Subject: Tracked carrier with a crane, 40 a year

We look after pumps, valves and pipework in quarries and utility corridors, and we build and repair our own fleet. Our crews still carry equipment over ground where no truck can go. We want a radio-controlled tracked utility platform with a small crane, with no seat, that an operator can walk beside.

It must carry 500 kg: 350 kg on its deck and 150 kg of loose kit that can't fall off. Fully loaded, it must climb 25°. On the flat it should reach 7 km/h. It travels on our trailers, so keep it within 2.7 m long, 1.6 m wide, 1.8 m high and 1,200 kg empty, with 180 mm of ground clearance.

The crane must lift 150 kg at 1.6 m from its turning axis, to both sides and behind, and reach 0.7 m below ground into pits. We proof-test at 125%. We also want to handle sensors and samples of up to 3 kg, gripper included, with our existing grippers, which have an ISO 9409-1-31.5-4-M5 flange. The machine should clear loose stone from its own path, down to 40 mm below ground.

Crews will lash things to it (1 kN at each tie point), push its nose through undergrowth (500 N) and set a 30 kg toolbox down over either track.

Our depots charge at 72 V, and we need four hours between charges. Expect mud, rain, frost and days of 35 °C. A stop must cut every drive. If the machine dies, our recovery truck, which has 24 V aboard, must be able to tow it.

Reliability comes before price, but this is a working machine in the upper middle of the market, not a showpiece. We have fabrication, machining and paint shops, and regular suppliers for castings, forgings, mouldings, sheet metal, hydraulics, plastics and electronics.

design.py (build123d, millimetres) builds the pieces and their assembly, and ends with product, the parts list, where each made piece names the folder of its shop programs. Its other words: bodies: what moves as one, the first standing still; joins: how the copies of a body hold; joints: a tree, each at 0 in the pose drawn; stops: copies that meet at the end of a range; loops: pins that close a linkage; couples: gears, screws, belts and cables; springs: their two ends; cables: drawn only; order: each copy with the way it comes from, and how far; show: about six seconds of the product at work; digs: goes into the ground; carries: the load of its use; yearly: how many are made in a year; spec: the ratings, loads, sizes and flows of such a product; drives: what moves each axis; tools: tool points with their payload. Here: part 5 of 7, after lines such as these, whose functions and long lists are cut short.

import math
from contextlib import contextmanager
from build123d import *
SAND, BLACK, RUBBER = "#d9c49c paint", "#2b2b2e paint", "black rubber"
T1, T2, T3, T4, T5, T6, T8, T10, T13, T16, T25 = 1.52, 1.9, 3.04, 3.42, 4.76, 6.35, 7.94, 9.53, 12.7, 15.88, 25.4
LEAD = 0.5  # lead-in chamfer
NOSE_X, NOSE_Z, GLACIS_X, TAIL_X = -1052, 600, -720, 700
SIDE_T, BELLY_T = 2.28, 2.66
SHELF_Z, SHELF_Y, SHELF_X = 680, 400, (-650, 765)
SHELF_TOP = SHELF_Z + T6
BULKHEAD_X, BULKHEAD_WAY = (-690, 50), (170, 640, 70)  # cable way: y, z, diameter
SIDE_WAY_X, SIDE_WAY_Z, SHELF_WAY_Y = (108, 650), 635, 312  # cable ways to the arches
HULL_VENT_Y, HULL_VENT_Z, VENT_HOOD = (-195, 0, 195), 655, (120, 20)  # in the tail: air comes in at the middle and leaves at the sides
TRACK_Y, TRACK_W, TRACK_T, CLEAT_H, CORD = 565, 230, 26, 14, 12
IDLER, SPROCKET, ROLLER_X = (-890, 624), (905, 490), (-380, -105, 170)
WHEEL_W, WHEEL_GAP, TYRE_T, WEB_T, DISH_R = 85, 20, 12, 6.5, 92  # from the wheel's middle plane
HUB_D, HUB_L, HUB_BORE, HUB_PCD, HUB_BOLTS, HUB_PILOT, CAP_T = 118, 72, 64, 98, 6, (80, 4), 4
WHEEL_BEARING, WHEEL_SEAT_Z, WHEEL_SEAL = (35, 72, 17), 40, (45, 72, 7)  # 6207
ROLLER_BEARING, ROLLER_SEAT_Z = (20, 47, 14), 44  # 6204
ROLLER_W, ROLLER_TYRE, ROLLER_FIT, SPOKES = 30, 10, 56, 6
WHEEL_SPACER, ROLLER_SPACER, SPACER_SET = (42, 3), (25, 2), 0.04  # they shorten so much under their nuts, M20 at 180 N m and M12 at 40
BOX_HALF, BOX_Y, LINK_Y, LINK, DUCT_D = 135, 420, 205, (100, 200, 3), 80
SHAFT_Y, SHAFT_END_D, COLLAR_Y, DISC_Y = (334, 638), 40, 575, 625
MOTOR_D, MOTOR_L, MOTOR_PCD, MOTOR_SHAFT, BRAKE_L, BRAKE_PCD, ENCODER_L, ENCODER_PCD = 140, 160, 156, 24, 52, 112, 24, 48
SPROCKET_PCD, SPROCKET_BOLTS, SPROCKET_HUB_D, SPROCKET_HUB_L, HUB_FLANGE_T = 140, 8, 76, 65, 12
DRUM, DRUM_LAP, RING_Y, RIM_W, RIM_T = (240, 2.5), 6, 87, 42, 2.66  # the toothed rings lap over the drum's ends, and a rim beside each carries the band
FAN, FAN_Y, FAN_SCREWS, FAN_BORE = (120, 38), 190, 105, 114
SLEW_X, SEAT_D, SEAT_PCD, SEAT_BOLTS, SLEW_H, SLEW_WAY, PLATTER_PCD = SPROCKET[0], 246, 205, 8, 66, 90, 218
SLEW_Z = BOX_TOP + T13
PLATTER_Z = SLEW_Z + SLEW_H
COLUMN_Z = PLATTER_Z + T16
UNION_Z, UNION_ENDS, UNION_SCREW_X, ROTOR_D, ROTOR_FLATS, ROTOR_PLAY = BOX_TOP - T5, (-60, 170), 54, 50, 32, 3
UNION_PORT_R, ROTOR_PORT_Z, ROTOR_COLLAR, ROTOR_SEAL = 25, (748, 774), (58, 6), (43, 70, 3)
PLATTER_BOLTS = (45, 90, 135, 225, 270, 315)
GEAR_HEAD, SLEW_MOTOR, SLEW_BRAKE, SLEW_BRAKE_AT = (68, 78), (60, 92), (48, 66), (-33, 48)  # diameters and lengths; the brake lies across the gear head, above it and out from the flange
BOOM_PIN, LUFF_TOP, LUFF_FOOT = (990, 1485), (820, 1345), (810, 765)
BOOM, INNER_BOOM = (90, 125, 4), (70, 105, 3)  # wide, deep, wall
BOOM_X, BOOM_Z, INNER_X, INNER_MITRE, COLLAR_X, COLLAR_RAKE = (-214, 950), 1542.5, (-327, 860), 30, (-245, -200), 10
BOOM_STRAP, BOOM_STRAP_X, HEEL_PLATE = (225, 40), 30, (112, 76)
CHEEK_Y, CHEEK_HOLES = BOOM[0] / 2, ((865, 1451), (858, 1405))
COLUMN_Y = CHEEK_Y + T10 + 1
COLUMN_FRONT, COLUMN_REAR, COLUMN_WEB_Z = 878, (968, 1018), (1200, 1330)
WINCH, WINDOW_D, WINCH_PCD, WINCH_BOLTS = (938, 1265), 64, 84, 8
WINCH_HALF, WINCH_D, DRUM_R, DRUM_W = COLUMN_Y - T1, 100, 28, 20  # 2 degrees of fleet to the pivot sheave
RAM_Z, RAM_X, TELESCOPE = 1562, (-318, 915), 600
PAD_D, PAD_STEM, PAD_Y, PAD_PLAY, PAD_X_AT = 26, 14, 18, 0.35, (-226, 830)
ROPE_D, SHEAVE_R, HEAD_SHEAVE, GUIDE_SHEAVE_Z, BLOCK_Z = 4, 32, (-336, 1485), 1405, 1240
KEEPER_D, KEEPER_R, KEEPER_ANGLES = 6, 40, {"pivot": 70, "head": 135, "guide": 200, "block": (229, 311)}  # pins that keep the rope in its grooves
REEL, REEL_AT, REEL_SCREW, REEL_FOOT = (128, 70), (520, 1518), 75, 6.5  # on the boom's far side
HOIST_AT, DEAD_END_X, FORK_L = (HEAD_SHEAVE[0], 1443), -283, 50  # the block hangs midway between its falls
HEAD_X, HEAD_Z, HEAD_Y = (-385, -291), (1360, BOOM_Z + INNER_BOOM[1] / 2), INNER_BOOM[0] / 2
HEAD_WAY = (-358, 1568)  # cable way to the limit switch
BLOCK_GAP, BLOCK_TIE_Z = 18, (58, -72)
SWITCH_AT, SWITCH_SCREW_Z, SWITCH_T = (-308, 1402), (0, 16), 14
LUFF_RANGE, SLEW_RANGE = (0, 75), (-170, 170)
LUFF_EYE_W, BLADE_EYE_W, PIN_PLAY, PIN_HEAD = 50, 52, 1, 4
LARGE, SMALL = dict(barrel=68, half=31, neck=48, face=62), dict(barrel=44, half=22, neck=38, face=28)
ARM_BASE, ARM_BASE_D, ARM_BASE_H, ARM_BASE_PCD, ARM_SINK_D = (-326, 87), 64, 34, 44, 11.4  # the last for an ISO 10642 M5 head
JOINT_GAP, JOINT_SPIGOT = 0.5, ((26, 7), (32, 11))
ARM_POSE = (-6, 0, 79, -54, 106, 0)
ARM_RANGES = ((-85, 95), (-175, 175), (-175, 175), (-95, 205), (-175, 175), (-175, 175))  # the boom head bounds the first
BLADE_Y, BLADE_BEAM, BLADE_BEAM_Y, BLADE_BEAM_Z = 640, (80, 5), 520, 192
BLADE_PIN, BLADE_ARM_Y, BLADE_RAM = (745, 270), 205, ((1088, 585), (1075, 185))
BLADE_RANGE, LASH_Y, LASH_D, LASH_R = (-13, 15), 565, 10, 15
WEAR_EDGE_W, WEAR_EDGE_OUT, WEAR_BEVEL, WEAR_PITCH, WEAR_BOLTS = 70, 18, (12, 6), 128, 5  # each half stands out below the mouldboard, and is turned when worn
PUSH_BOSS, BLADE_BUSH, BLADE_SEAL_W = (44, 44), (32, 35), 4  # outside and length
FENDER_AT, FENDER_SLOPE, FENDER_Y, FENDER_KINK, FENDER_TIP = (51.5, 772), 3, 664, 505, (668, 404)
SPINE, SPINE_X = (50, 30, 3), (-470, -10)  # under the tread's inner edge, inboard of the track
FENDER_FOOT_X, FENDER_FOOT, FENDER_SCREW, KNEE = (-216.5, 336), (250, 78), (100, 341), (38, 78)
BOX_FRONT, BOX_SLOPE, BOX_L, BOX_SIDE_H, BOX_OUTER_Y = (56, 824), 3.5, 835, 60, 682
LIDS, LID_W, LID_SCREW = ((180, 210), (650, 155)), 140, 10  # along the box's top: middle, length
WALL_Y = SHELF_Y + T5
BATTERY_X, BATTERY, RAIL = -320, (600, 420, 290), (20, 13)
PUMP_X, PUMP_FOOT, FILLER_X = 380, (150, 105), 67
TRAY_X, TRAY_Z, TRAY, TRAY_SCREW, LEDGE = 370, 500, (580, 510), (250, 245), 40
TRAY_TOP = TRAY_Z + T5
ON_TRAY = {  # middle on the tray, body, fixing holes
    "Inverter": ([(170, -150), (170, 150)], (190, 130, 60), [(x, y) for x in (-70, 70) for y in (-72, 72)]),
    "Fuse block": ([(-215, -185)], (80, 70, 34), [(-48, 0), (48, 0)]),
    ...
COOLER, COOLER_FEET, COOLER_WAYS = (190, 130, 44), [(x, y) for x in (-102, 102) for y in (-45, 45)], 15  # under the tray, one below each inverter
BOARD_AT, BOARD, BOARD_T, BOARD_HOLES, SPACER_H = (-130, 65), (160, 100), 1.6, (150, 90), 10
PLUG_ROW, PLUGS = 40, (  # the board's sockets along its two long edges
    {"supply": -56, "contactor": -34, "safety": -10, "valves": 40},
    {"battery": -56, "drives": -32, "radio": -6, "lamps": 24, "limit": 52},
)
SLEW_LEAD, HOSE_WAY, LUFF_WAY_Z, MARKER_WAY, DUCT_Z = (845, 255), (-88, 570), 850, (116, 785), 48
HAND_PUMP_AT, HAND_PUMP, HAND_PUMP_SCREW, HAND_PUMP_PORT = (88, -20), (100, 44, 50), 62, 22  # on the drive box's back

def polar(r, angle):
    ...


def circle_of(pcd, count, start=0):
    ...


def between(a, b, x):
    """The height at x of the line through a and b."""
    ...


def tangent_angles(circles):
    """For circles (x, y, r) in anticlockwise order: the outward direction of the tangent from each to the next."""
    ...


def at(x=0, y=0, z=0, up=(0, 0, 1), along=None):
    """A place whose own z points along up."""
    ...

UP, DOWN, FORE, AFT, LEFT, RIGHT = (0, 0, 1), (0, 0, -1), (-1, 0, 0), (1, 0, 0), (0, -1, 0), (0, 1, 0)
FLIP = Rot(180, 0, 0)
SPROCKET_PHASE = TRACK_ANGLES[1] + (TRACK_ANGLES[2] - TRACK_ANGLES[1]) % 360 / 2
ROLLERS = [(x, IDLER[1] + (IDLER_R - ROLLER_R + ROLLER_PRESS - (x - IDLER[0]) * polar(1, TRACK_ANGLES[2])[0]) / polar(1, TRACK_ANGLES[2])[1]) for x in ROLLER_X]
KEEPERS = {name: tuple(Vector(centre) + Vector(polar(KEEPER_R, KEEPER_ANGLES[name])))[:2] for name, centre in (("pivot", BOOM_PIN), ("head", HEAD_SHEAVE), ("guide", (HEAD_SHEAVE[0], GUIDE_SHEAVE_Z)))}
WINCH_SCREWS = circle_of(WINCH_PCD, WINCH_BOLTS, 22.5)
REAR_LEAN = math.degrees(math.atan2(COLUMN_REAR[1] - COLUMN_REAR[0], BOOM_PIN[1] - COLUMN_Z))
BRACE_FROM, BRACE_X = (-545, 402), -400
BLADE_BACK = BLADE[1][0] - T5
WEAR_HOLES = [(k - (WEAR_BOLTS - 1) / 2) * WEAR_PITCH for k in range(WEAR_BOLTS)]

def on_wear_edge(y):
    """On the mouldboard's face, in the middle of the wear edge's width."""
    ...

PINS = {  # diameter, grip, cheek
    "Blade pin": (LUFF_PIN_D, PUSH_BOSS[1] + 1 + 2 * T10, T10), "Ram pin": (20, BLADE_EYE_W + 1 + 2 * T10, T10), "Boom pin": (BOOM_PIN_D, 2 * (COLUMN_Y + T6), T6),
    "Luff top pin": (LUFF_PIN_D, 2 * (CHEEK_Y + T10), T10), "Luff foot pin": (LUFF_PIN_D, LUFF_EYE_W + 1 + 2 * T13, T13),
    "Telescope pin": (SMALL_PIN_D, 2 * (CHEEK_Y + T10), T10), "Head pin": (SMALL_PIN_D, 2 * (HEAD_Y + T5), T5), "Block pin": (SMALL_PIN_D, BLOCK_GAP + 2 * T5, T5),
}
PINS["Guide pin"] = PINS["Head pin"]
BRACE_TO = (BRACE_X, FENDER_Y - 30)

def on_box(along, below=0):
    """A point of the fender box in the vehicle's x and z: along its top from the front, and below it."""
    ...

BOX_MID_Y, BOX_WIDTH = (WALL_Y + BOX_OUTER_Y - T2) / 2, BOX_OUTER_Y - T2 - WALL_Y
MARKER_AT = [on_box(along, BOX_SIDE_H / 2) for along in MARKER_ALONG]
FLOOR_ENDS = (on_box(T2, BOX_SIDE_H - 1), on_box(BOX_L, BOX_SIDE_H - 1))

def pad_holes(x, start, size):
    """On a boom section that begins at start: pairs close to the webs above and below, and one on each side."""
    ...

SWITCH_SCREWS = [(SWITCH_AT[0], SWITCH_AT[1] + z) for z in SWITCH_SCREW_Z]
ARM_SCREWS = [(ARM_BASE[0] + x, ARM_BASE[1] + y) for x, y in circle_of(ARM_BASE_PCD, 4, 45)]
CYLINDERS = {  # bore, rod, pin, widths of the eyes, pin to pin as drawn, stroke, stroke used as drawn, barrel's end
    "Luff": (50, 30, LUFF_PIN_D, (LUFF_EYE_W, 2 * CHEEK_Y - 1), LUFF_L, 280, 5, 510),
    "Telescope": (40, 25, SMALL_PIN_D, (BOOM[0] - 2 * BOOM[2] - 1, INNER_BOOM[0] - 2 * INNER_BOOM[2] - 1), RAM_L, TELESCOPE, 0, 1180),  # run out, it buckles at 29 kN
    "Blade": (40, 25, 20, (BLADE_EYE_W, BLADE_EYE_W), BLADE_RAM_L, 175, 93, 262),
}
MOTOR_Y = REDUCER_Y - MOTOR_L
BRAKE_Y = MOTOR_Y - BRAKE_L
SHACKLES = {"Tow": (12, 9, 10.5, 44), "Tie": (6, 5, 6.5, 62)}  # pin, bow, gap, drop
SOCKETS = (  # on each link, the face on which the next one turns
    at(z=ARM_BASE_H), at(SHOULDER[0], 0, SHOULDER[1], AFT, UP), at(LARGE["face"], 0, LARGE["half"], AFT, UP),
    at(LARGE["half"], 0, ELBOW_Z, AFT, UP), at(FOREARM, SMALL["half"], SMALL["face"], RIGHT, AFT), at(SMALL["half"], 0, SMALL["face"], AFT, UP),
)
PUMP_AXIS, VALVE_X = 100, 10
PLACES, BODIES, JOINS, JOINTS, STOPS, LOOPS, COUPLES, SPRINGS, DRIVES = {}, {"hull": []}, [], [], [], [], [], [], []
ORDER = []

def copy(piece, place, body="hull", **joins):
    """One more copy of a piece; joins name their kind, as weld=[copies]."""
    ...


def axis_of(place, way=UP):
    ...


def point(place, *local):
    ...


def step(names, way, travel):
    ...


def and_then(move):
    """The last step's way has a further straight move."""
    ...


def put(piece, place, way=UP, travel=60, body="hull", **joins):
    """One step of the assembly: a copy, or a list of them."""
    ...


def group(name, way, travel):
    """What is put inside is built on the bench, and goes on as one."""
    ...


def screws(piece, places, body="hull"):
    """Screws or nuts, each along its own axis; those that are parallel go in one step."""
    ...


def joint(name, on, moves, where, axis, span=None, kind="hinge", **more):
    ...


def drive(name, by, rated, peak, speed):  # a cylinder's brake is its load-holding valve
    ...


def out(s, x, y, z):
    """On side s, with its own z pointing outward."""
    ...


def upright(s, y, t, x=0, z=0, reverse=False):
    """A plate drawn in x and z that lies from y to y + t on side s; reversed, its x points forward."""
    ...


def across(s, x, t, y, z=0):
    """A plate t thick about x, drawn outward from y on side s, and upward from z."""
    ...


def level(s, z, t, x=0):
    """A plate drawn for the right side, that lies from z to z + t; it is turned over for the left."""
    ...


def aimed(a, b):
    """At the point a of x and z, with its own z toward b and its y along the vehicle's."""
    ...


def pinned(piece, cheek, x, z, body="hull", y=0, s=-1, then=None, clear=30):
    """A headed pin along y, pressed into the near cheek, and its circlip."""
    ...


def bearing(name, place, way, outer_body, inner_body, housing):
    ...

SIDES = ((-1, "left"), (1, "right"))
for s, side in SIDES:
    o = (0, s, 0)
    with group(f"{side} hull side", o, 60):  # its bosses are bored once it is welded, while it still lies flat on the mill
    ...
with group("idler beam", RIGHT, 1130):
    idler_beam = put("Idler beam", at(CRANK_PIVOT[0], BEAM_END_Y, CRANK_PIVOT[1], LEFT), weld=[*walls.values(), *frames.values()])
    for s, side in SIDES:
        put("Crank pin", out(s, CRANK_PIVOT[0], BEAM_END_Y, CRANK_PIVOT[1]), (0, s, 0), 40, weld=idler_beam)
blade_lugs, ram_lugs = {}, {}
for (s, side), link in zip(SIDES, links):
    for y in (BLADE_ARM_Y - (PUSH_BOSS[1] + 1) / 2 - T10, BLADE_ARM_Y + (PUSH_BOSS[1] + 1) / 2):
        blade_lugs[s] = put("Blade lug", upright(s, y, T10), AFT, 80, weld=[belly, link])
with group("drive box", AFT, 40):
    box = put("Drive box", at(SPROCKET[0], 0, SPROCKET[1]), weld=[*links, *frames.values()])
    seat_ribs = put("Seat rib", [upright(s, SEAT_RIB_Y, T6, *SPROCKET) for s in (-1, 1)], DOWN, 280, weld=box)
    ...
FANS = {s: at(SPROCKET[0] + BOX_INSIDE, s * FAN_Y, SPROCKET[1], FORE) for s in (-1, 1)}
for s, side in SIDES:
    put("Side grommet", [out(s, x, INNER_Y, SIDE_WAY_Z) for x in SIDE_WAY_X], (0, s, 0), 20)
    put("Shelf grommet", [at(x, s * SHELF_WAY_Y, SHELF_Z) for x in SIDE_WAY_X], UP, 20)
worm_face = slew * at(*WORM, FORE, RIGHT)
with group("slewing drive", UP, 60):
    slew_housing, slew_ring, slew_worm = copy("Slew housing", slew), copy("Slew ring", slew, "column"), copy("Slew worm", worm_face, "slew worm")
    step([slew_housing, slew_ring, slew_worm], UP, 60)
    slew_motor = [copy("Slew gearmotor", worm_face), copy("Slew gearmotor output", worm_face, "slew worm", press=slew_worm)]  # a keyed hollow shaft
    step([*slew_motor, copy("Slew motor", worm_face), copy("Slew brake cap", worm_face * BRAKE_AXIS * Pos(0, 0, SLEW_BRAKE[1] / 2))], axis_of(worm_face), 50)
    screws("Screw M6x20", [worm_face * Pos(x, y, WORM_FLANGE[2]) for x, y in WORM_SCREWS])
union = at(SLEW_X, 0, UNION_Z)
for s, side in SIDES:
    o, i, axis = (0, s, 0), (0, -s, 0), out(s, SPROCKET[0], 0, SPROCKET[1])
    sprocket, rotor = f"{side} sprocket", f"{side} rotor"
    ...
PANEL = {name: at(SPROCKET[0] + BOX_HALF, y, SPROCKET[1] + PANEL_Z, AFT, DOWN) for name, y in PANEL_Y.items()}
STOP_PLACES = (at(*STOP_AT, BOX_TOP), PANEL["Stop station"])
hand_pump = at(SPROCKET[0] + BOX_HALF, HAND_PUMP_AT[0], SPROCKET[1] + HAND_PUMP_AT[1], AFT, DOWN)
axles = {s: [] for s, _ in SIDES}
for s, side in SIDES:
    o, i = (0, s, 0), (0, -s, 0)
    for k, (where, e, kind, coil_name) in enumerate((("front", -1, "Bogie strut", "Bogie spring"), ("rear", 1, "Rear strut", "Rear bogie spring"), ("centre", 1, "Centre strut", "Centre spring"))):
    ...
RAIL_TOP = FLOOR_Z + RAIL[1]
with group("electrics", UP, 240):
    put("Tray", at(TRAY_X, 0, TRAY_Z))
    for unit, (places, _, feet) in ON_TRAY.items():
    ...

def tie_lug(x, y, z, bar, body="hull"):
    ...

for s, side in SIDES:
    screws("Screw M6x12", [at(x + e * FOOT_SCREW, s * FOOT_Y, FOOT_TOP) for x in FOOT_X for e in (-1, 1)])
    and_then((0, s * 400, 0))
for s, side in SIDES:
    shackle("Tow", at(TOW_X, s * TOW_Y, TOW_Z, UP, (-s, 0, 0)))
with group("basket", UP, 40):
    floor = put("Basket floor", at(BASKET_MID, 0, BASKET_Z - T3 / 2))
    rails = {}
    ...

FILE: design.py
# Wheels, sprockets and tracks
for s, side in SIDES:
    o, i, sprocket, tyres = (0, s, 0), (0, -s, 0), f"{side} sprocket", {}
    for n, (x, z, carrier) in enumerate(sorted(axles[s])):
        kind, name, middle = "wheel" if n else "idler", f"{side} wheel {n}" if n else f"{side} idler", out(s, x, TRACK_Y, z)
        tyres[name] = []
        for half, place, way in (("Inner", middle * FLIP, i), ("Outer", middle, o)):
            with group(f"{name} {half.lower()} half", o, 180):
                disc = put(f"{half} {kind}", place, body=name)
                tyres[name].append(put(f"{kind.title()} tyre", place, way, WHEEL_W, name, overmould=disc))
                bearing("Wheel bearing", place * Pos(0, 0, WHEEL_SEAT_Z), way, name, carrier, disc)
                if half == "Inner":
                    put("Wheel seal", place * Pos(0, 0, HUB_L - WHEEL_SEAL[2]), way, 15, name, press=disc)
            if half == "Inner":
                put("Wheel spacer", middle * Pos(0, 0, -WHEEL_SEAT_Z - SPACER_SET / 2), o, 140, carrier)
        screws("Flange nut M20", [middle * Pos(0, 0, WHEEL_SEAT_Z + WHEEL_BEARING[2])], carrier)
        put("Hub cap" if n else "Idler cap", middle * Pos(0, 0, HUB_L), o, 30, name)
        screws("Screw M8x90", [middle * Pos(u, v, HUB_L + CAP_T) for u, v in circle_of(HUB_PCD, HUB_BOLTS)], name)
        joint(name, carrier, name, point(middle, 0, 0, 0), LEFT)
    for n, (x, z) in enumerate(ROLLERS, 1):
        name, middle = f"{side} roller {n}", out(s, x, TRACK_Y, z)
        tyres[name] = []
        with group(name, o, 190):
            hub = put("Roller hub", middle, body=name)
            put("Roller spacer", middle * Pos(0, 0, -ROLLER_SEAT_Z - SPACER_SET / 2), o, 140)
            for place, way in ((middle * FLIP, i), (middle, o)):
                with group(f"{name} {'outer' if way == o else 'inner'} wheel", way, 40):
                    seat = place * Pos(0, 0, WHEEL_W - ROLLER_W)
                    disc = put("Roller wheel", seat, body=name, glue=hub)  # with retaining compound
                    tyres[name].append(put("Roller tyre", seat, way, ROLLER_W + 5, name, overmould=disc))
                bearing("Roller bearing", place * Pos(0, 0, ROLLER_SEAT_Z), way, name, "hull", hub)
        screws("Flange nut M12", [middle * Pos(0, 0, ROLLER_SEAT_Z + ROLLER_BEARING[2])])
        put("Roller cap", middle * Pos(0, 0, WHEEL_W - 6), o, 15, name, press=hub)
        joint(name, "hull", name, point(middle, 0, 0, 0), LEFT)
    axis = out(s, SPROCKET[0], 0, SPROCKET[1])
    with group(sprocket, o, 240):
        drum, rings = put("Sprocket drum", axis * Pos(0, 0, TRACK_Y - RING_Y - DRUM_LAP), body=sprocket), []
        put("Sprocket disc", axis * Pos(0, 0, DISC_Y), o, 50, sprocket, weld=drum)
        for way in (o, i):
            face = at(SPROCKET[0], s * TRACK_Y, SPROCKET[1], way, (polar(1, SPROCKET_PHASE)[0], 0, polar(1, SPROCKET_PHASE)[1])) * Pos(0, 0, RING_Y)
            with group(f"{sprocket} {'outer' if way == o else 'inner'} ring", way, 60):
                rings.append(put("Sprocket ring", face, body=sprocket, weld=drum))
                put("Sprocket rim", face * FLIP, axis_of(face, DOWN), 20, sprocket, weld=rings[-1])
    screws("Screw M12x20", [axis * Pos(x, y, DISC_Y + T6) for x, y in circle_of(SPROCKET_PCD, SPROCKET_BOLTS, 22.5)], sprocket)
    track = copy("Track", at(0, s * TRACK_Y, 0, LEFT))
    ORDER.append({"put": [track], "in_place": "wound"})  # an endless band, levered over the wheels with the idler let off
    for name, pair in tyres.items():
        COUPLES.append({"follows": name, "drive": sprocket, "between": [pair[1], rings[0]], "belt": track})


# Fenders and their boxes, TIG welded; they go on over the tracks, and come off first


def fender_foot(s, x, wall):
    foot = put("Fender foot", at(x, s * (SHELF_Y - FENDER_FOOT[1] / 2), SHELF_TOP, UP, (s, 0, 0)), (0, -s, 0), 20, weld=wall)
    put("Fender knee", [across(s, x + e * (FENDER_FOOT[0] / 2 - T6), T10, SHELF_Y, SHELF_TOP + T8) for e in (-1, 1)], (0, -s, 0), 90, weld=[wall, foot])


for s, side in SIDES:
    o, aslant = (0, s, 0), (0, *polar(1, 90 - s * 27))
    slope = Pos(FENDER_AT[0], 0, FENDER_AT[1]) * Rot(0, FENDER_SLOPE, 0)
    with group(f"{side} fender box", aslant, 150):
        top = put("Box top", at(0, s * BOX_MID_Y))
        lids = [Pos(on_box(middle)[0], s * BOX_MID_Y, on_box(middle)[1]) * Rot(0, BOX_SLOPE, 0) for middle, _ in LIDS]
        for piece, place in zip(("Long ledge", "Short ledge"), lids):
            put(piece, place * Pos(0, 0, -T2 - T5), DOWN, 60, weld=top)
        wall = put("Box wall", upright(s, SHELF_Y, T5), (0, -s, 0), 20, weld=top)
        outer = put("Box side", upright(s, BOX_OUTER_Y - T2, T2), o, 20, weld=top)
        (x0, z0), (x1, z1) = FLOOR_ENDS
        put("Box floor", Pos((x0 + x1) / 2, s * BOX_MID_Y, (z0 + z1) / 2) * Rot(0, BOX_SLOPE, 0), DOWN, 40, weld=[wall, outer])
        fender_foot(s, FENDER_FOOT_X[1], wall)
        for piece, place in zip(("Long lid", "Short lid"), lids):
            put(piece, place * Pos(0, 0, -T2), UP, 20)
        screws("Button screw M4x8", [place * Pos(0, e * (LID_W / 2 - LID_SCREW)) for place in lids for e in (-1, 1)])
        put("Lead grommet", out(s, MARKER_WAY[0], WALL_Y, MARKER_WAY[1]) * FLIP, (0, -s, 0), 20)
        put("Marker lamp", [out(s, x, BOX_OUTER_Y, z) * Rot(0, 0, s * BOX_SLOPE) for x, z in MARKER_AT], o, 15, glue=outer)
    and_then((0, s * 300, 0))
    with group(f"{side} fender", aslant, 150):
        tube = put("Fender tube", slope * level(s, 0, 0))
        treads = [put(piece, slope * level(s, -T8 / 2, T8), (0, -s, 0), 30, weld=tube) for piece in ("Fender nose", "Fender plate", "Fender tail")]
        start, end = (Vector(x, s * y, T8 / 2 + 8) for x, y in (BRACE_FROM, BRACE_TO))
        put("Fender brace", slope * at(*start, tuple((end - start).normalized()), UP), UP, 20, weld=treads[0])
        wall = put("Fender wall", upright(s, SHELF_Y, T5), DOWN, 20, weld=treads[1:])
        put("Fender spine", slope * at(SPINE_X[0], s * (WALL_Y + SPINE[1] / 2), -(T8 + SPINE[0]) / 2, AFT, UP), DOWN, 70, weld=[*treads, wall])
        fender_foot(s, FENDER_FOOT_X[0], wall)
    and_then((0, s * 300, 0))
    screws("Screw M8x16", [at(x + e * FENDER_SCREW[0], s * FENDER_SCREW[1], SHELF_TOP + T8) for x in FENDER_FOOT_X for e in (-1, 1)])


def cylinder(name, foot, top, bodies, way, travel):
    """Barrel and rod between two points of x and z."""
    place = aimed(foot, top)
    parts = [copy(f"{name} barrel", place, bodies[0]), copy(f"{name} rod", place * Pos(0, 0, CYLINDERS[name][4]), bodies[1])]
    step(parts, way, travel)
    return parts


def swinging_cylinder(name, foot, top, base, moved, way, travel=70):
    barrel, rod = f"{name.lower()} barrel", f"{name.lower()} rod"
    parts, (stroke, used) = cylinder(name, foot, top, (barrel, rod), way, travel), CYLINDERS[name][5:7]
    joint(barrel, base, barrel, (foot[0], 0, foot[1]), LEFT)
    joint(rod, barrel, rod, (top[0], 0, top[1]), axis_of(aimed(foot, top)), (-used, stroke - used), "slide")
    LOOPS.append({"between": [rod, moved], "at": (top[0], 0, top[1]), "axis": LEFT})
    return parts


# Blade, MAG welded
with group("blade", AFT, 80):
    blade, levers, bosses = put("Blade", at(), body="blade"), {}, {}
    beam = put("Blade beam", at(BLADE_BACK - BLADE_BEAM[0] / 2, BLADE_BEAM_Y, BLADE_BEAM_Z, LEFT), FORE, 30, "blade", weld=blade)
    put("Lip rib", [at(0, k * WEAR_PITCH + T6 / 2, 0, LEFT) for k in range(2 - WEAR_BOLTS, WEAR_BOLTS - 1)], FORE, 90, "blade", weld=[blade, beam])
    for s, side in SIDES:
        put("Blade rib", upright(s, BLADE_BEAM_Y, T6), (0, s, 0), 20, "blade", weld=[blade, beam])
        put("Lashing eye", at(BLADE_BACK, s * LASH_Y, BLADE_BEAM_Z), FORE, 20, "blade", weld=blade)
        levers[s] = put("Lift lever", upright(s, (BLADE_EYE_W + 1) / 2, T10), FORE, 100, "blade", weld=[beam, blade])
        with group(f"{side} push arm", FORE, 100):  # its boss is bored once it is welded; both arms go onto the beam on one mandrel
            arm = put("Push arm", upright(s, BLADE_ARM_Y - T13 / 2, T13), body="blade", weld=[beam, blade])
            bosses[s] = put("Push boss", out(s, BLADE_PIN[0], BLADE_ARM_Y - PUSH_BOSS[1] / 2, BLADE_PIN[1]), (0, s, 0), 40, "blade", weld=arm)
    for s, side in SIDES:
        middle = out(s, BLADE_PIN[0], BLADE_ARM_Y, BLADE_PIN[1])
        put("Blade bush", middle * Pos(0, 0, -BLADE_BUSH[1] / 2), (0, s, 0), 50, "blade", press=bosses[s])
        for end in (middle, middle * FLIP):
            put("Blade seal", end * Pos(0, 0, PUSH_BOSS[1] / 2 - BLADE_SEAL_W - LEAD), axis_of(end), 10, "blade", press=bosses[s])
        edge = on_wear_edge(s * BLADE_Y / 2)
        put("Wear edge", edge, axis_of(edge), 20, "blade")
        screws("Countersunk screw M8x25", [edge * Pos(y, 0, T10 - 0.14) for y in WEAR_HOLES], "blade")
        screws("Lock nut M8", [edge * at(y, 0, -T5, DOWN) for y in WEAR_HOLES], "blade")
for s, side in SIDES:
    pinned("Blade pin", blade_lugs[s], *BLADE_PIN, y=s * BLADE_ARM_Y, s=s, clear=56)  # through the frame's open bay
    put("Grease nipple", out(s, BLADE_PIN[0], BLADE_ARM_Y + PINS["Blade pin"][1] / 2 + PIN_HEAD, BLADE_PIN[1]), (0, s, 0), 60)
blade_ram = swinging_cylinder("Blade", *BLADE_RAM, "hull", "blade", AFT, 50)
and_then((0, 0, 120))

pinned("Ram pin", ram_lugs[-1], *BLADE_RAM[0], then=(80, 0, 0), clear=9)
pinned("Ram pin", levers[-1], *BLADE_RAM[1], "blade")
joint("blade", "hull", "blade", (BLADE_PIN[0], 0, BLADE_PIN[1]), LEFT, BLADE_RANGE)
drive("blade", blade_ram, 3000, 3800, 4)  # lifted by the rod side at 120 and 150 bar, on a lever of 0.33 m; it is the prop for lifts over the rear

# Crane column, MAG welded on a strongback and a mandrel. Its platter is bedded on the slewing ring in epoxy grout
with group("column", UP, 110):
    platter = put("Platter", at(SLEW_X, 0, PLATTER_Z), body="column")
    webs = [
        put("Column front", at(COLUMN_FRONT + T5, 0, COLUMN_Z, FORE, UP), UP, 30, "column", weld=platter),
        put("Column back", Pos(COLUMN_REAR[0], 0, COLUMN_Z) * Rot(0, REAR_LEAN, 0) * at(up=FORE, along=UP), UP, 30, "column", weld=platter),
    ]
    column_sides, luff_lugs = {}, {}
    for s, side in SIDES:
        column_sides[s] = put("Column side", upright(s, COLUMN_Y, T6), (0, s, 0), 30, "column", weld=[platter, *webs])
        put("Window ring", upright(s, COLUMN_Y + T6, T5, *WINCH), (0, s, 0), 20, "column", weld=column_sides[s])
        luff_lugs[s] = put("Luff lug", upright(s, (LUFF_EYE_W + 1) / 2, T13, *LUFF_FOOT), UP, 30, "column", weld=platter)
    put("Hose grommet", at(COLUMN_FRONT + T5, 0, LUFF_WAY_Z, FORE), FORE, 20, "column")
    put("Rotor seal", at(SLEW_X, 0, COLUMN_Z), UP, 850, "column", glue=platter)
    winch_at = at(WINCH[0], 0, WINCH[1], LEFT)
    winch = [copy("Winch case", winch_at, "column"), copy("Winch drum", winch_at, "drum")]
    step(winch, UP, 560)
    put("Winch shim", [upright(s, WINCH_HALF, T1, *WINCH) for s in (-1, 1)], FORE, 130, "column")
    screws("Button screw M6x20", [out(s, WINCH[0] + x, COLUMN_Y + T6 + T5, WINCH[1] + z) for s in (-1, 1) for x, z in WINCH_SCREWS], "column")
screws("Screw M12x30", [at(SLEW_X, 0, COLUMN_Z) * Pos(*polar(PLATTER_PCD / 2, a)) for a in PLATTER_BOLTS], "column")
luff_ram = swinging_cylinder("Luff", LUFF_FOOT, LUFF_TOP, "column", "boom", UP)
pinned("Luff foot pin", luff_lugs[-1], *LUFF_FOOT, "column", then=(0, 0, 800))


# Boom, MAG welded


def along_boom(x):
    return at(x, 0, BOOM_Z, AFT, UP)


def keepers(length, places, body, cheeks):
    put(f"Spring pin {KEEPER_D}x{length}", [out(-1, x, length / 2, z) for x, z in places], LEFT, length + 10, body, press=cheeks)


with group("boom", UP, 300):
    outer = put("Outer boom", along_boom(BOOM_X[0]), body="boom")
    cheeks = [put("Boom cheek", upright(s, CHEEK_Y, T10), (0, s, 0), 20, "boom", weld=outer) for s in (-1, 1)]
    collar_x, boom_top = sum(COLLAR_X) / 2, BOOM_Z + BOOM[1] / 2
    bars = [put("Collar bar", at(collar_x, 0, BOOM_Z + e * BOOM[1] / 2, (0, 0, e)), (0, 0, e), 20, "boom", weld=outer) for e in (-1, 1)]
    for s, side in SIDES:
        put("Collar", upright(s, CHEEK_Y, T8, collar_x, BOOM_Z), (0, s, 0), 20, "boom", weld=[outer, *bars])
    put("Boom strap", at(BOOM_STRAP_X, 0, boom_top), UP, 20, "boom", weld=outer)
    put("Heel plate", at(BOOM_X[1] - HEEL_PLATE[0] / 2, 0, boom_top), UP, 20, "boom", weld=outer)
    put("Nut plate", [upright(1, CHEEK_Y, T6, REEL_AT[0] + e * REEL_SCREW, REEL_AT[1]) for e in (-1, 1)], RIGHT, 20, "boom", weld=outer)
    for (s, side), cheek in zip(SIDES, cheeks):
        put("Boom bush", upright(s, CHEEK_Y, T10, *BOOM_PIN), (0, s, 0), 15, "boom", press=cheek)
    keepers(100, [KEEPERS["pivot"]], "boom", cheeks)
    with group("inner boom", FORE, 1200):
        inner = put("Inner boom", along_boom(INNER_X[0]), body="inner boom")
        sides = [put(f"{side.title()} head cheek", upright(s, HEAD_Y, T5), (0, s, 0), 20, "inner boom", weld=inner) for s, side in SIDES]
        put("Head face", at(), FORE, 20, "inner boom", weld=sides)
        put("Head plate", at(z=HEAD_Z[1]), UP, 20, "inner boom", weld=[inner, *sides])
        dead_end = tie_lug(DEAD_END_X, 0, BOOM_Z - INNER_BOOM[1] / 2, inner, "inner boom")
        for hole in pad_holes(PAD_X_AT[1], INNER_X[0], INNER_BOOM):
            place = along_boom(INNER_X[0]) * hole
            put("Pad shim", place, axis_of(place), 10, "inner boom")
            put("Tail pad", place, axis_of(place), 10, "inner boom", press=inner)
        telescope_ram = cylinder("Telescope", (RAM_X[1], RAM_Z), (RAM_X[0], RAM_Z), ("boom", "inner boom"), AFT, 1220)
        pinned("Head pin", sides[0], RAM_X[0], RAM_Z, "inner boom")
        for name, pin, z in (("head sheave", "Head pin", HEAD_SHEAVE[1]), ("guide sheave", "Guide pin", GUIDE_SHEAVE_Z)):
            put("Head sheave", at(HEAD_SHEAVE[0], 0, z, LEFT), DOWN, z - HEAD_Z[0] + 40, name)
            pinned(pin, sides[0], HEAD_SHEAVE[0], z, "inner boom")
        keepers(80, [KEEPERS["head"], KEEPERS["guide"]], "inner boom", sides)
        put("Rope fork", dead_end, DOWN, 30, "inner boom")  # it swings on its pin as the boom luffs
        put("Tie shackle pin", dead_end * at(0, -SHACKLES["Tie"][2] / 2 - SHACKLES["Tie"][1] - 1, 0, LEFT), LEFT, 60, "inner boom")
        switch = upright(-1, HEAD_Y - SWITCH_T, SWITCH_T, *SWITCH_AT)
        put("Limit switch", switch, AFT, 60, "inner boom")
        put("Lead grommet", out(1, HEAD_WAY[0], HEAD_Y, HEAD_WAY[1]), RIGHT, 20, "inner boom")
        screws("Button screw M4x12", [out(-1, x, HEAD_Y + T5, z) for x, z in SWITCH_SCREWS], "inner boom")
    for hole in pad_holes(PAD_X_AT[0], 0, [v + 2 * T8 for v in BOOM]):
        put("Mouth pad", along_boom(0) * hole, axis_of(along_boom(0) * hole), 25, "boom")
    pinned("Telescope pin", cheeks[0], RAM_X[1], RAM_Z, "boom")
    reel = out(1, REEL_AT[0], CHEEK_Y + T6, REEL_AT[1])
    put("Cable reel", reel, RIGHT, 30, "boom")
    screws("Screw M6x12", [reel * Pos(e * REEL_SCREW, 0, REEL_FOOT) for e in (-1, 1)], "boom")
put("Pivot sheave", at(BOOM_PIN[0], 0, BOOM_PIN[1], LEFT), (polar(1, 30)[0], 0, -polar(1, 30)[1]), 100, "pivot sheave")
pinned("Boom pin", column_sides[-1], *BOOM_PIN, "column")
pinned("Luff top pin", cheeks[0], *LUFF_TOP, "boom")
block = (HEAD_SHEAVE[0], BLOCK_Z)

# The rope runs along the boom, so running out lifts the block half as far. The controller reads the boom's length at the
# cable reel and pays out as much; HOIST and the drum's range leave both out
HOIST = (-35, 2000)  # two falls: 4 m of rope
ARM_ASIDE = {"telescope": 250, "arm 1": -70}  # clear of the boom rest and the hook
ELBOW_STRAIGHT = {"arm 4": -ARM_POSE[3]}
ARM_CLEAR = {  # the poses in which a joint of the arm has its whole range
    1: {"telescope": ARM_ASIDE["telescope"]} | ELBOW_STRAIGHT,
    2: {"telescope": TELESCOPE} | ELBOW_STRAIGHT,
    3: ARM_ASIDE | ELBOW_STRAIGHT,
}
CLEAR_OF_REST = ARM_ASIDE | {"luff": 35}
OVER_THE_SIDE = CLEAR_OF_REST | {"slew": 90, "telescope": TELESCOPE}
HOIST_RATIO = math.radians(DRUM_R) / 2  # mm of the hook to a degree of the drum
joint("slew", "hull", "column", (SLEW_X, 0, SLEW_Z), UP, SLEW_RANGE, after=CLEAR_OF_REST)
joint("slew worm", "hull", "slew worm", point(worm_face, 0, 0, 0), axis_of(worm_face))
joint("luff", "column", "boom", (BOOM_PIN[0], 0, BOOM_PIN[1]), RIGHT, LUFF_RANGE, after=ARM_ASIDE)
joint("telescope", "boom", "inner boom", (BOOM_X[0], 0, BOOM_Z), FORE, (0, TELESCOPE), "slide")
joint("drum", "column", "drum", (WINCH[0], 0, WINCH[1]), LEFT, [int(h / HOIST_RATIO) for h in HOIST], after=OVER_THE_SIDE)
joint("hoist", "inner boom", "hook", (HOIST_AT[0], 0, HOIST_AT[1]), DOWN, HOIST, "cord", after=OVER_THE_SIDE)
for name, on, (x, z) in (("pivot sheave", "column", BOOM_PIN), ("head sheave", "inner boom", HEAD_SHEAVE), ("guide sheave", "inner boom", (HEAD_SHEAVE[0], GUIDE_SHEAVE_Z)), ("block sheave", "hook", block)):
    joint(name, on, name, (x, 0, z), LEFT)
COUPLES.append({"follows": "slew worm", "drive": "slew", "ratio": 61, "between": [slew_worm, slew_ring], "unit": True})
COUPLES.append({"follows": "hoist", "drive": "drum", "ratio": HOIST_RATIO, "drum": winch[1]})
STOPS.append({"joint": "luff", "at": 0, "between": [outer, cradle]})
STOPS.extend({"joint": "telescope", "at": a, "between": telescope_ram} for a in (0, TELESCOPE))
drive("slew", slew_motor, 1000, 1500, 9)  # 42 N m at 92 rpm, through 61:1 at 40%
drive("luff", luff_ram, 4000, 5000, 5)  # 50 mm bore at 120 and 150 bar, on a lever of 0.17 m
drive("telescope", telescope_ram, 5000, 7500, 40)  # 40 mm bore at 40 and 60 bar, where its own relief valve opens
drive("drum", winch, 56, 84, 270)  # 2 kN on the first layer, 1.3 kN on the fifth

# Manipulator: it comes whole from its maker, and hangs on four screws
ARM_LINKS = {"Arm base": "inner boom", "Arm turret": "turret", "Arm shoulder": "shoulder", "Upper arm": "upper arm", "Forearm": "forearm", "Arm wrist": "wrist", "Tool flange": "tool flange"}
ARM_BODIES, ARM_FRAMES = list(ARM_LINKS.values()), [at(*ARM_BASE, HEAD_Z[1], DOWN, RIGHT)]
for socket, angle in zip(SOCKETS, ARM_POSE):
    ARM_FRAMES.append(ARM_FRAMES[-1] * socket * Pos(0, 0, JOINT_GAP) * Rot(0, 0, angle))
arm_links = [copy(piece, place, body) for (piece, body), place in zip(ARM_LINKS.items(), ARM_FRAMES)]
caps = [copy("Large cap", ARM_FRAMES[2] * Pos(0, 0, 2 * LARGE["half"]), ARM_BODIES[2])]
for n, piece, size in ((3, "Large cap", LARGE), (4, "Small cap", SMALL), (5, "Small cap", SMALL)):
    caps.append(copy(piece, ARM_FRAMES[n] * SOCKETS[n] * Pos(0, 0, -2 * size["half"]) * FLIP, ARM_BODIES[n]))
step(arm_links + caps, FORE, 300)
screws("Countersunk screw M5x16", [at(x, y, HEAD_Z[1] + T8 - 0.1) for x, y in ARM_SCREWS], "inner boom")
for n, span in enumerate(ARM_RANGES, 1):
    joint(f"arm {n}", *ARM_BODIES[n - 1 : n + 1], point(ARM_FRAMES[n], 0, 0, 0), axis_of(ARM_FRAMES[n]), span, after=ARM_CLEAR.get(n, ARM_ASIDE))
    drive(f"arm {n}", arm_links[n - 1 : n + 1], *((34, 54, 150) if n <= 4 else (7, 11, 180)))  # servo actuators of 150 W and 40 W, through strain wave gears of 101:1

# Hook block
with group("hook block", LEFT, 100):
    far_plate = put("Block plate", upright(1, BLOCK_GAP / 2, T5, *block), body="hook")
    put("Block spacer", [at(block[0], BLOCK_GAP / 2, BLOCK_Z + z, LEFT) for z in BLOCK_TIE_Z], LEFT, 20, "hook")
    hook = put("Hook", at(block[0], 0, BLOCK_Z + BLOCK_TIE_Z[1]), LEFT, 30, "hook")
    put("Block sheave", at(block[0], 0, BLOCK_Z, LEFT), LEFT, 20, "block sheave")
    near_plate = put("Block plate", upright(-1, BLOCK_GAP / 2, T5, *block), LEFT, 20, "hook")
    pinned("Block pin", near_plate, *block, "hook")
    keepers(28, [(block[0] + x, BLOCK_Z + z) for x, z in (polar(KEEPER_R, a) for a in KEEPER_ANGLES["block"])], "hook", [near_plate, far_plate])
    screws("Button screw M8x40", [out(-1, block[0], BLOCK_GAP / 2 + T5, BLOCK_Z + z) for z in BLOCK_TIE_Z], "hook")
    screws("Lock nut M8", [out(1, block[0], BLOCK_GAP / 2 + T5, BLOCK_Z + z) for z in BLOCK_TIE_Z], "hook")


#
# 72 V (84 V fully charged; switches, fuses and sockets are rated 100 V): the key switch wakes the battery, whose own board
#   and contactor guard the cells and the charging socket (30 A).
#   Fuse block: 10 A to the control converter, and 350 A (70 mm2) to the main contactor. Behind the contactor: the two
#   inverters (140 A each at most), 40 A to the pump (25 A), which its own controller starts on CAN, and 60 A (10 mm2) to
#   the 48 V converter. Each inverter feeds its motor (three orange cores), releases its brake (24 V, 1.3 A), runs its
#   fan (24 V, 0.8 A), reads its encoder, and derates on the winding's temperature.
# Towing: 24 V from the recovery vehicle, plugged into the tow socket, releases both brakes through a diode each, whatever
#   is dead on board; the inverters' brake outputs have diodes too. The brakes fall again when the plug is pulled.
# 48 V, 60 A: converter; slewing gear motor (10 A, 15 peak), winch (9 A, 14 peak), and the manipulator (12 A, 19 peak).
#   Each of the three has a 20 A fuse in the converter and 2.5 mm2 cores, in one cable with its CAN pair and the sensors'
#   24 V, and has its own drivers, brakes and encoders. The manipulator's cable ends at the socket in its base, from which
#   its maker has wired the six joints and the tool flange; a second socket there passes the hoist limit switch's lead on.
# 24 V, 20 A: control converter, each output fused; safety relay, radio (which feeds scanners, cameras and satellite aerial),
#   the hull fan (0.8 A), the two coolers (0.4 A each), the sensors below, and the controller board. The board switches the
#   contactor's coil and the lamps (2 A), pulses six proportional valve coils (0.8 A each), reads the hoist limit switch and
#   the safety relay, and talks CAN to battery, inverters, pump, crane and sensors.
# Sensors on CAN: the cable reel gives the boom's length and angle, the luff cylinder the pressures on its piston, the blade
#   cylinder its stroke, and the tilt sensor the hull's slope. From them the controller keeps the boom off its rest and the
#   aerials, and stops whatever would raise the load moment past 110% of the rating. Unless the blade is down, it allows
#   half the rating behind the crane's axis. The winch's driver is set to 125% of the rated hook load.
# Stop: two buttons and the radio's stop, in two channels, to the safety relay. It takes the torque off both inverters and
#   opens the main contactor, which cuts inverters, pump and 48 V rail, so that all brakes fall.
# Oil, 150 bar: pump and relief valve, valve block, and two hoses to each cylinder. The hand pump feeds the luff cylinder
#   through a shuttle valve, to raise the boom off the cover without power. All that goes to the crane passes the rotary
#   union and its slip ring.
# Every lead has a keyed plug at each end, which passes its slit grommet; foam bungs close the grommets and the link beams.

CABLES = []
RED, ORANGE = "red rubber", "orange rubber"


def cable(d, *way, finish=RUBBER, bend=4):
    """Through the points of way, round corners of bend diameters; a body's name holds for the points after it."""
    body, points, through = "hull", [], []
    for item in way:
        if isinstance(item, str):
            body = item
        else:
            points.append((body, Vector(item)))
    ways = [(b - a).normalized() for (_, a), (_, b) in zip(points, points[1:])]
    for (body, corner), before, after in zip(points, ways[:1] + ways, ways + ways[-1:]):
        run = bend * d * (before - after).length / (before + after).length
        for spot, heading in ((corner - before * run, before), (corner + after * run, after)):
            if not through or math.dist(spot, through[-1][1]) > 0.5:
                through.append([body, [round(v, 2) for v in spot], [round(v, 4) for v in heading]])
    CABLES.append({"d": d, "finish": finish, "through": through})


def on_unit(name, x=0, y=0, k=0):
    """A terminal on top of a unit on the tray."""
    places, body, _ = ON_TRAY[name]
    return TRAY_X + places[k][0] + x, places[k][1] + y, TRAY_TOP + body[2]


def plug(name):
    x, y = next((row[name], s * PLUG_ROW) for s, row in zip((-1, 1), PLUGS) if name in row)
    return point(board, x, y, BOARD_T)


def rise(terminal, z):
    return terminal, (*terminal[:2], z)


def jumper(d, a, b, z, finish=RUBBER):
    cable(d, *rise(a, z), *rise(b, z)[::-1], finish=finish)


def duct(s, upper, y=0, z=0):
    """Through a link beam, from the hull to the drive box."""
    return [(x, s * (LINK_Y + y), SPROCKET[1] + (DUCT_Z if upper else -DUCT_Z) + z) for x in (TAIL_X - 22, SPROCKET[0] - 105)]


# Power
BATTERY_TOP, WAY_Y, WAY_Z = RAIL_TOP + BATTERY[2], *BULKHEAD_WAY[:2]
TRAY_WAY, PUMP_TOP = TRAY_X + 20, RAIL_TOP + PUMP_AXIS + 63
jumper(14, (-70, -185, BATTERY_TOP), on_unit("Fuse block", -28), WAY_Z, RED)
jumper(14, on_unit("Fuse block", 20, -20), on_unit("Main contactor", -16, -10), WAY_Z, RED)
jumper(14, (-70, 185, BATTERY_TOP), on_unit("Inverter", -75, 35, 1), WAY_Z)
jumper(11, on_unit("Inverter", -55, 35, 1), on_unit("Inverter", -55, -10), 680)
jumper(11, on_unit("Main contactor", 18, -14), on_unit("Inverter", -75, -45), 625, RED)
jumper(11, on_unit("Main contactor", 18, 4), on_unit("Inverter", -75, -45, 1), 655, RED)
jumper(9, on_unit("Main contactor", 18, 20), on_unit("Fuse block", 30, 8), 625, RED)
jumper(7, on_unit("Fuse block", -5, 25), on_unit("Converter", -75, -5), 600, RED)
jumper(7, on_unit("Converter", 80, -35), on_unit("Inverter", -75, 10), 600)
jumper(4, on_unit("Fuse block", -24, 26), on_unit("Control converter", -24, -34), 645, RED)
jumper(4, on_unit("Control converter", 24, -10), on_unit("Inverter", -85, -10, 1), 590)
for d, terminal, y, finish in ((6, on_unit("Fuse block", 30, 26), -9, RED), (6, on_unit("Inverter", -75, 35), 9, RUBBER), (4, on_unit("Inverter", -40, 50), 0, RUBBER)):
    cable(d, *rise(terminal, 612), (TRAY_WAY - 8, y, 612), (TRAY_WAY - 8, y, 480), (310, y, 480), (310, y, PUMP_TOP), finish=finish)
for d, name, s, lane in ((5, "Key station", 1, (-4, 28)), (8, "Charging socket", -1, (24, 8))):
    (x, y, z), (hull_end, box_end) = point(PANEL[name], 0, 0, -60), duct(s, True, *lane)
    along_wall = [(*hull_end[:2], 605), (150, s * 235, 605), (95, s * 160, 622), *rise((-130, s * 160, BATTERY_TOP), 622)[::-1]]
    cable(d, point(PANEL[name], 0, 0, 0), (x, y, z), (860, box_end[1], 598), box_end, hull_end, *along_wall, bend=3.3)
for k, (s, side) in enumerate(SIDES):
    back = on_unit("Inverter", ON_TRAY["Inverter"][1][0] / 2)[0]
    for y in (-22, -10, 2):
        _, spot = duct(s, True, y)
        cable(9, (back, *spot[1:]), (SPROCKET[0] - math.sqrt((MOTOR_D / 2) ** 2 - DUCT_Z**2), *spot[1:]), finish=ORANGE)
    for z, y, r in ((-16, MOTOR_Y - BRAKE_L / 2, 65), (16, BRAKE_Y - ENCODER_L / 2, 30)):
        _, spot = duct(s, True, -25, z)
        cable(5, (back, *spot[1:]), spot, (spot[0], s * y, spot[2]), Vector(SPROCKET[0], s * y, SPROCKET[1]) + Vector(spot[0] - SPROCKET[0], 0, spot[2] - SPROCKET[1]).normalized() * r)
    fan_lead, (_, spot) = point(FANS[s], 0, 0, FAN[1] / 2), duct(s, True, -13, 14)
    cable(3, (back, *spot[1:]), spot, (850, spot[1], 586), *rise((*fan_lead[:2], SPROCKET[1] + FAN[0] / 2), 586)[::-1])
    through_tray = [(TRAY_WAY + 26, s * 14, z) for z in (572 - 4 * s, TRAY_Z - 12)]
    cooler_side = point(coolers[k], 20 - COOLER[0] / 2, s * COOLER[1] / 2, 12)
    cable(3, *rise(on_unit("Control converter", 12, s * 34), through_tray[0][2]), *through_tray, (cooler_side[0], s * 50, cooler_side[2]), cooler_side)
    (x, y, z), brake_y = point(PANEL["Tow socket"], 0, s * 3, 0), s * (MOTOR_Y - BRAKE_L / 2)
    behind_the_brakes = [(990 + 3 * s, v, SPROCKET[1] + 39) for v in (-118, brake_y)][: 1 + (s > 0)]
    cable(4, (x, y, z), (1010, y, z), (990 + 3 * s, -118, z - 14), *behind_the_brakes, (SPROCKET[0] + 52, behind_the_brakes[-1][1], SPROCKET[1] + 39), bend=3.3)
    jumper(4, on_unit("Safety relay", -30, s * 10), on_unit("Inverter", -20, -s * 45, k), 600)

# Control
jumper(6, on_unit("Control converter", -24, -10), plug("supply"), 596, RED)
jumper(5, on_unit("Control converter", -24, 30), on_unit("Radio", 60, -25), 590)
cable(3, *rise(on_unit("Control converter"), HULL_VENT_Z - 25), *((TAIL_X - BELLY_T - FAN[1] / 2, y, HULL_VENT_Z - 25) for y in (90, FAN[0] / 2)))
jumper(5, on_unit("Control converter", 24, -30), on_unit("Safety relay", -45), 602)
jumper(4, on_unit("Control converter", -10, -34), on_unit("Converter", 95, 40), 586)
jumper(4, on_unit("Converter", 95, 0), on_unit("Tilt sensor", -12), 586)
jumper(4, on_unit("Radio", 40, -25), on_unit("Safety relay", 10), 646)
jumper(4, plug("safety"), on_unit("Safety relay", -15), 622)
jumper(4, plug("contactor"), on_unit("Main contactor", -16, 20), 606)
cable(4, *rise(plug("battery"), WAY_Z - 6), (110, WAY_Y - 15, WAY_Z - 6), *rise((-70, WAY_Y - 15, BATTERY_TOP), WAY_Z - 6)[::-1])
jumper(4, plug("drives"), on_unit("Inverter", 0, -20, 1), 610)
jumper(4, on_unit("Inverter", 40, -45, 1), on_unit("Inverter", 40, 45), 612)
jumper(4, on_unit("Inverter", -35, 15), on_unit("Converter", 60, -25), 636)
jumper(4, plug("radio"), on_unit("Radio", 10, -25), 575)
jumper(7, plug("valves"), (TRAY_WAY + 8, 0, RAIL_TOP + PUMP_AXIS + 110), 570)
for (s, side), place in zip(SIDES, STOP_PLACES):
    hull_end, box_end = duct(s, True, 12, 26)
    inside = [point(place, 0, 0, -38)] + [(850, s * 230, 598)] * (s > 0)
    cable(5, point(place, 0, 0, 0), *inside, box_end, hull_end, (hull_end[0], s * 10, hull_end[2]), (on_unit("Safety relay", 55)[0], s * 10, hull_end[2]))


def from_hull(terminal, z, way):
    """Over the units on the tray, and down to a link beam."""
    return *rise(terminal, z), (*way[0][:2], z), *way


cable(9, *from_hull(on_unit("Converter", 60, 10), 665, duct(1, True, 22, 10)), (*SLEW_LEAD, 560), (*SLEW_LEAD, point(worm_face, 0, SLEW_MOTOR[0] / 2, 0)[2]), bend=3.2)


# Crane


def to_union(d, below, s, lane, angle):
    """Across the drive box, and up to a port or plug under the rotary union."""
    x, y = polar(UNION_PORT_R, angle) if angle is not None else (0, 0)
    z = SPROCKET[1] - DUCT_Z + lane
    cable(d, *below, (SPROCKET[0] - 105, y + s * 12, z), (SLEW_X + x, y, z), point(union, x, y, UNION_ENDS[0]), bend=3.3)


def behind_the_winch(y):
    web = lambda z: between((COLUMN_Z, COLUMN_REAR[0]), (BOOM_PIN[1], COLUMN_REAR[1]), z) - T5 - 5.3
    return (web(930), y, 930), (web(1340), y, 1340)


def from_valves(s, n):
    way = duct(s, False, 12 * (n - 1), 12 * (n - 1))
    port = (PUMP_X + VALVE_X + 38, s * (22 + 12 * n), RAIL_TOP + PUMP_AXIS + 100)
    return port, (port[0] + 40, *port[1:]), (600, way[0][1], min(way[0][2], port[2])), way[1]


def to_blade_ram(d, below, s, lane, port_z):
    """Under a seat rib, over the left brake, and out through the box's back."""
    last, y, z = below[-1], HOSE_WAY[0] + lane[0], HOSE_WAY[1] + lane[1]
    x = between(*(p[::-1] for p in BLADE_RAM), port_z)
    way = (last[0], s * 30, last[2]), (812, lane[0] - 20, z - 30), (822, y, z - 30), (880, y, z), (x + 2, y, z), (x, y, port_z)
    cable(d, *below, *way, "blade barrel", (x, -24.4, port_z), bend=3.3)


def luff_port(y, z):
    return (SLEW_X, y, z), "luff barrel", (between(LUFF_FOOT[::-1], LUFF_TOP[::-1], z) + math.sqrt(30.5**2 - y**2), y, z)


ROTOR_TOP, ROTOR_BACK = UNION_Z + UNION_ENDS[1], SLEW_X + ROTOR_FLATS / 2
for s, side in SIDES:
    to_union(7, from_valves(s, 0), s, -12, s * 130)
    cable(7, "column", (SLEW_X, s * 14, ROTOR_TOP), (SLEW_X, s * 14, ROTOR_TOP + 10), *luff_port(s * 7, LUFF_WAY_Z - 3), bend=3.3)
    to_union(7, from_valves(s, 1), s, 0, s * 50)
    side_port = [(SLEW_X, s * y, z) for y, z in ((ROTOR_D / 2, ROTOR_PORT_Z[0]), (49, ROTOR_PORT_Z[0]), (49, 800))]
    round_the_pin = (1020, s * 33, 1430), (1020, s * 33, 1515), "boom", (935, s * 33, 1515)
    cable(7, "column", *side_port, *behind_the_winch(s * 30), *round_the_pin, (875, s * 13, RAM_Z - 20.6), bend=3.3)
    to_blade_ram(7, from_valves(s, 2), s, (s * 6, s * 4), 480 + s * 30)
to_blade_ram(4, from_hull(on_unit("Tilt sensor", 12), 658, duct(-1, False, -24, 6)), -1, (5, -6), 420)
cable(4, "column", (SLEW_X, 0, ROTOR_TOP), *luff_port(0, LUFF_WAY_Z + 7))
to_union(9, from_hull(on_unit("Converter", 60, -10), 672, duct(-1, False, -8, 22)), -1, 22, 180)
cable(9, "column", (ROTOR_BACK, -9, ROTOR_PORT_Z[1]), (952, -9, ROTOR_PORT_Z[1]), (WINCH[0], 0, 900), (WINCH[0], 0, WINCH[1] - 260), bend=3.2)
to_union(9, from_hull(on_unit("Converter", 40, 10), 685, duct(1, False, -8, 22)), 1, 22, 0)
to_union(4, from_hull(plug("limit"), 690, duct(-1, False, 8, 28)), -1, 28, None)

# Hand pump: suction from the tank, pressure to the valve block
for e, lane, start in ((1, (8, -26), [(PUMP_X + VALVE_X + 230, 40, 300), (655, 40, 300), (655, LINK_Y + 8, SPROCKET[1] - DUCT_Z - 26)]), (-1, (-24, 8), [*rise((410, 30, RAIL_TOP + PUMP_AXIS + 110), 478), (655, 30, 478), (655, LINK_Y - 24, SPROCKET[1] - DUCT_Z + 8)])):
    (_, box_end), (x, y, z) = duct(1, False, *lane), point(hand_pump, e * HAND_PUMP_PORT, 0, 0)
    low, turn = 388 - 6 * e, x - 45 + 8 * e
    cable(7, *start, box_end, (815, y, low), (turn, y, low), (turn, y, z), (x, y, z), bend=3.3)

# One cable carries the manipulator's supply, CAN and the limit switch's pair to the reel, whose spring keeps it taut to the head
REEL_Y, UNDER_BOOM, REEL_WAY = CHEEK_Y + T6 + REEL[1] / 2, 1466, 44
on_reel = lambda z, e: (REEL_AT[0] + e * math.sqrt((REEL[0] / 2) ** 2 - (z - REEL_AT[1]) ** 2), REEL_Y, z)
LOOP_X, LOOP_Z = (1000, 934, 868), (1440, 1375)  # a slack loop between the cheeks, which the boom draws out as it rises
slack_loop = [(LOOP_X[i], 30, LOOP_Z[k]) for i, k in ((0, 0), (1, 0), (1, 1), (2, 1))]
under_boom = *slack_loop, "boom", (LOOP_X[2], 30, UNDER_BOOM), (640, 30, UNDER_BOOM), (600, REEL_Y, UNDER_BOOM), on_reel(UNDER_BOOM, 1)
cable(9, "column", (ROTOR_BACK, 9, ROTOR_PORT_Z[0]), (954, 9, ROTOR_PORT_Z[0]), *behind_the_winch(42), *under_boom, bend=3.5)
on_arm_base = lambda angle, z: tuple(Vector(*ARM_BASE, z) + Vector(polar(ARM_BASE_D / 2, angle)))
cable(9, "boom", on_reel(REEL_AT[1] + REEL_WAY, -1), "inner boom", on_arm_base(0, HEAD_Z[1] - ARM_BASE_H / 2))
switch_top = point(switch, 4, 24, SWITCH_T / 2)
behind_the_cheek = [(x, switch_top[1], z) for x, z in (HEAD_WAY, (-350, 1528), (switch_top[0], 1492))]
cable(4, "inner boom", on_arm_base(215, HEAD_WAY[1]), (HEAD_WAY[0], 55, HEAD_WAY[1]), *behind_the_cheek, switch_top, bend=3.3)


def on_sheave(x, z, angle):
    """Where the rope, which runs from the hook to the drum, passes that angle of a sheave."""
    (u, w), (du, dw) = polar(DRUM_R if (x, z) == WINCH else SHEAVE_R, angle), polar(1, angle - 90)
    return [round(x + u, 2), 0, round(z + w, 2)], [round(du, 4), 0, round(dw, 4)]


OFF_DRUM = tangent_angles([(*WINCH, DRUM_R), (*BOOM_PIN, SHEAVE_R)])[0]

REEVING = (
    ("hook", block, range(0, -181, -45)), ("inner boom", (HEAD_SHEAVE[0], GUIDE_SHEAVE_Z), (180,)), ("inner boom", HEAD_SHEAVE, (180, 135, 90)),
    ("boom", BOOM_PIN, (90,)), ("column", BOOM_PIN, (30, OFF_DRUM)), ("column", WINCH, (OFF_DRUM,)),
)
CABLES.append({"d": ROPE_D, "finish": "steel", "through": [["inner boom", point(dead_end, 0, 0, -FORK_L), DOWN]] + [[body, *on_sheave(*centre, a)] for body, centre, angles in REEVING for a in angles]})


# Sensors and lamps


def out_of_hull(terminal, k, s, lane):
    """From a terminal out through the hull's side, and up through the shelf."""
    u, w = polar(4.5, 60 * lane)
    x, y, z, over = SIDE_WAY_X[k] + u, s * (SHELF_WAY_Y - w), SIDE_WAY_Z + w, 690 + 4 * lane
    return *rise(terminal, over), (x, s * 222, over), (x, s * 222, z), (x, y, z), (x, y, SHELF_TOP + 30)
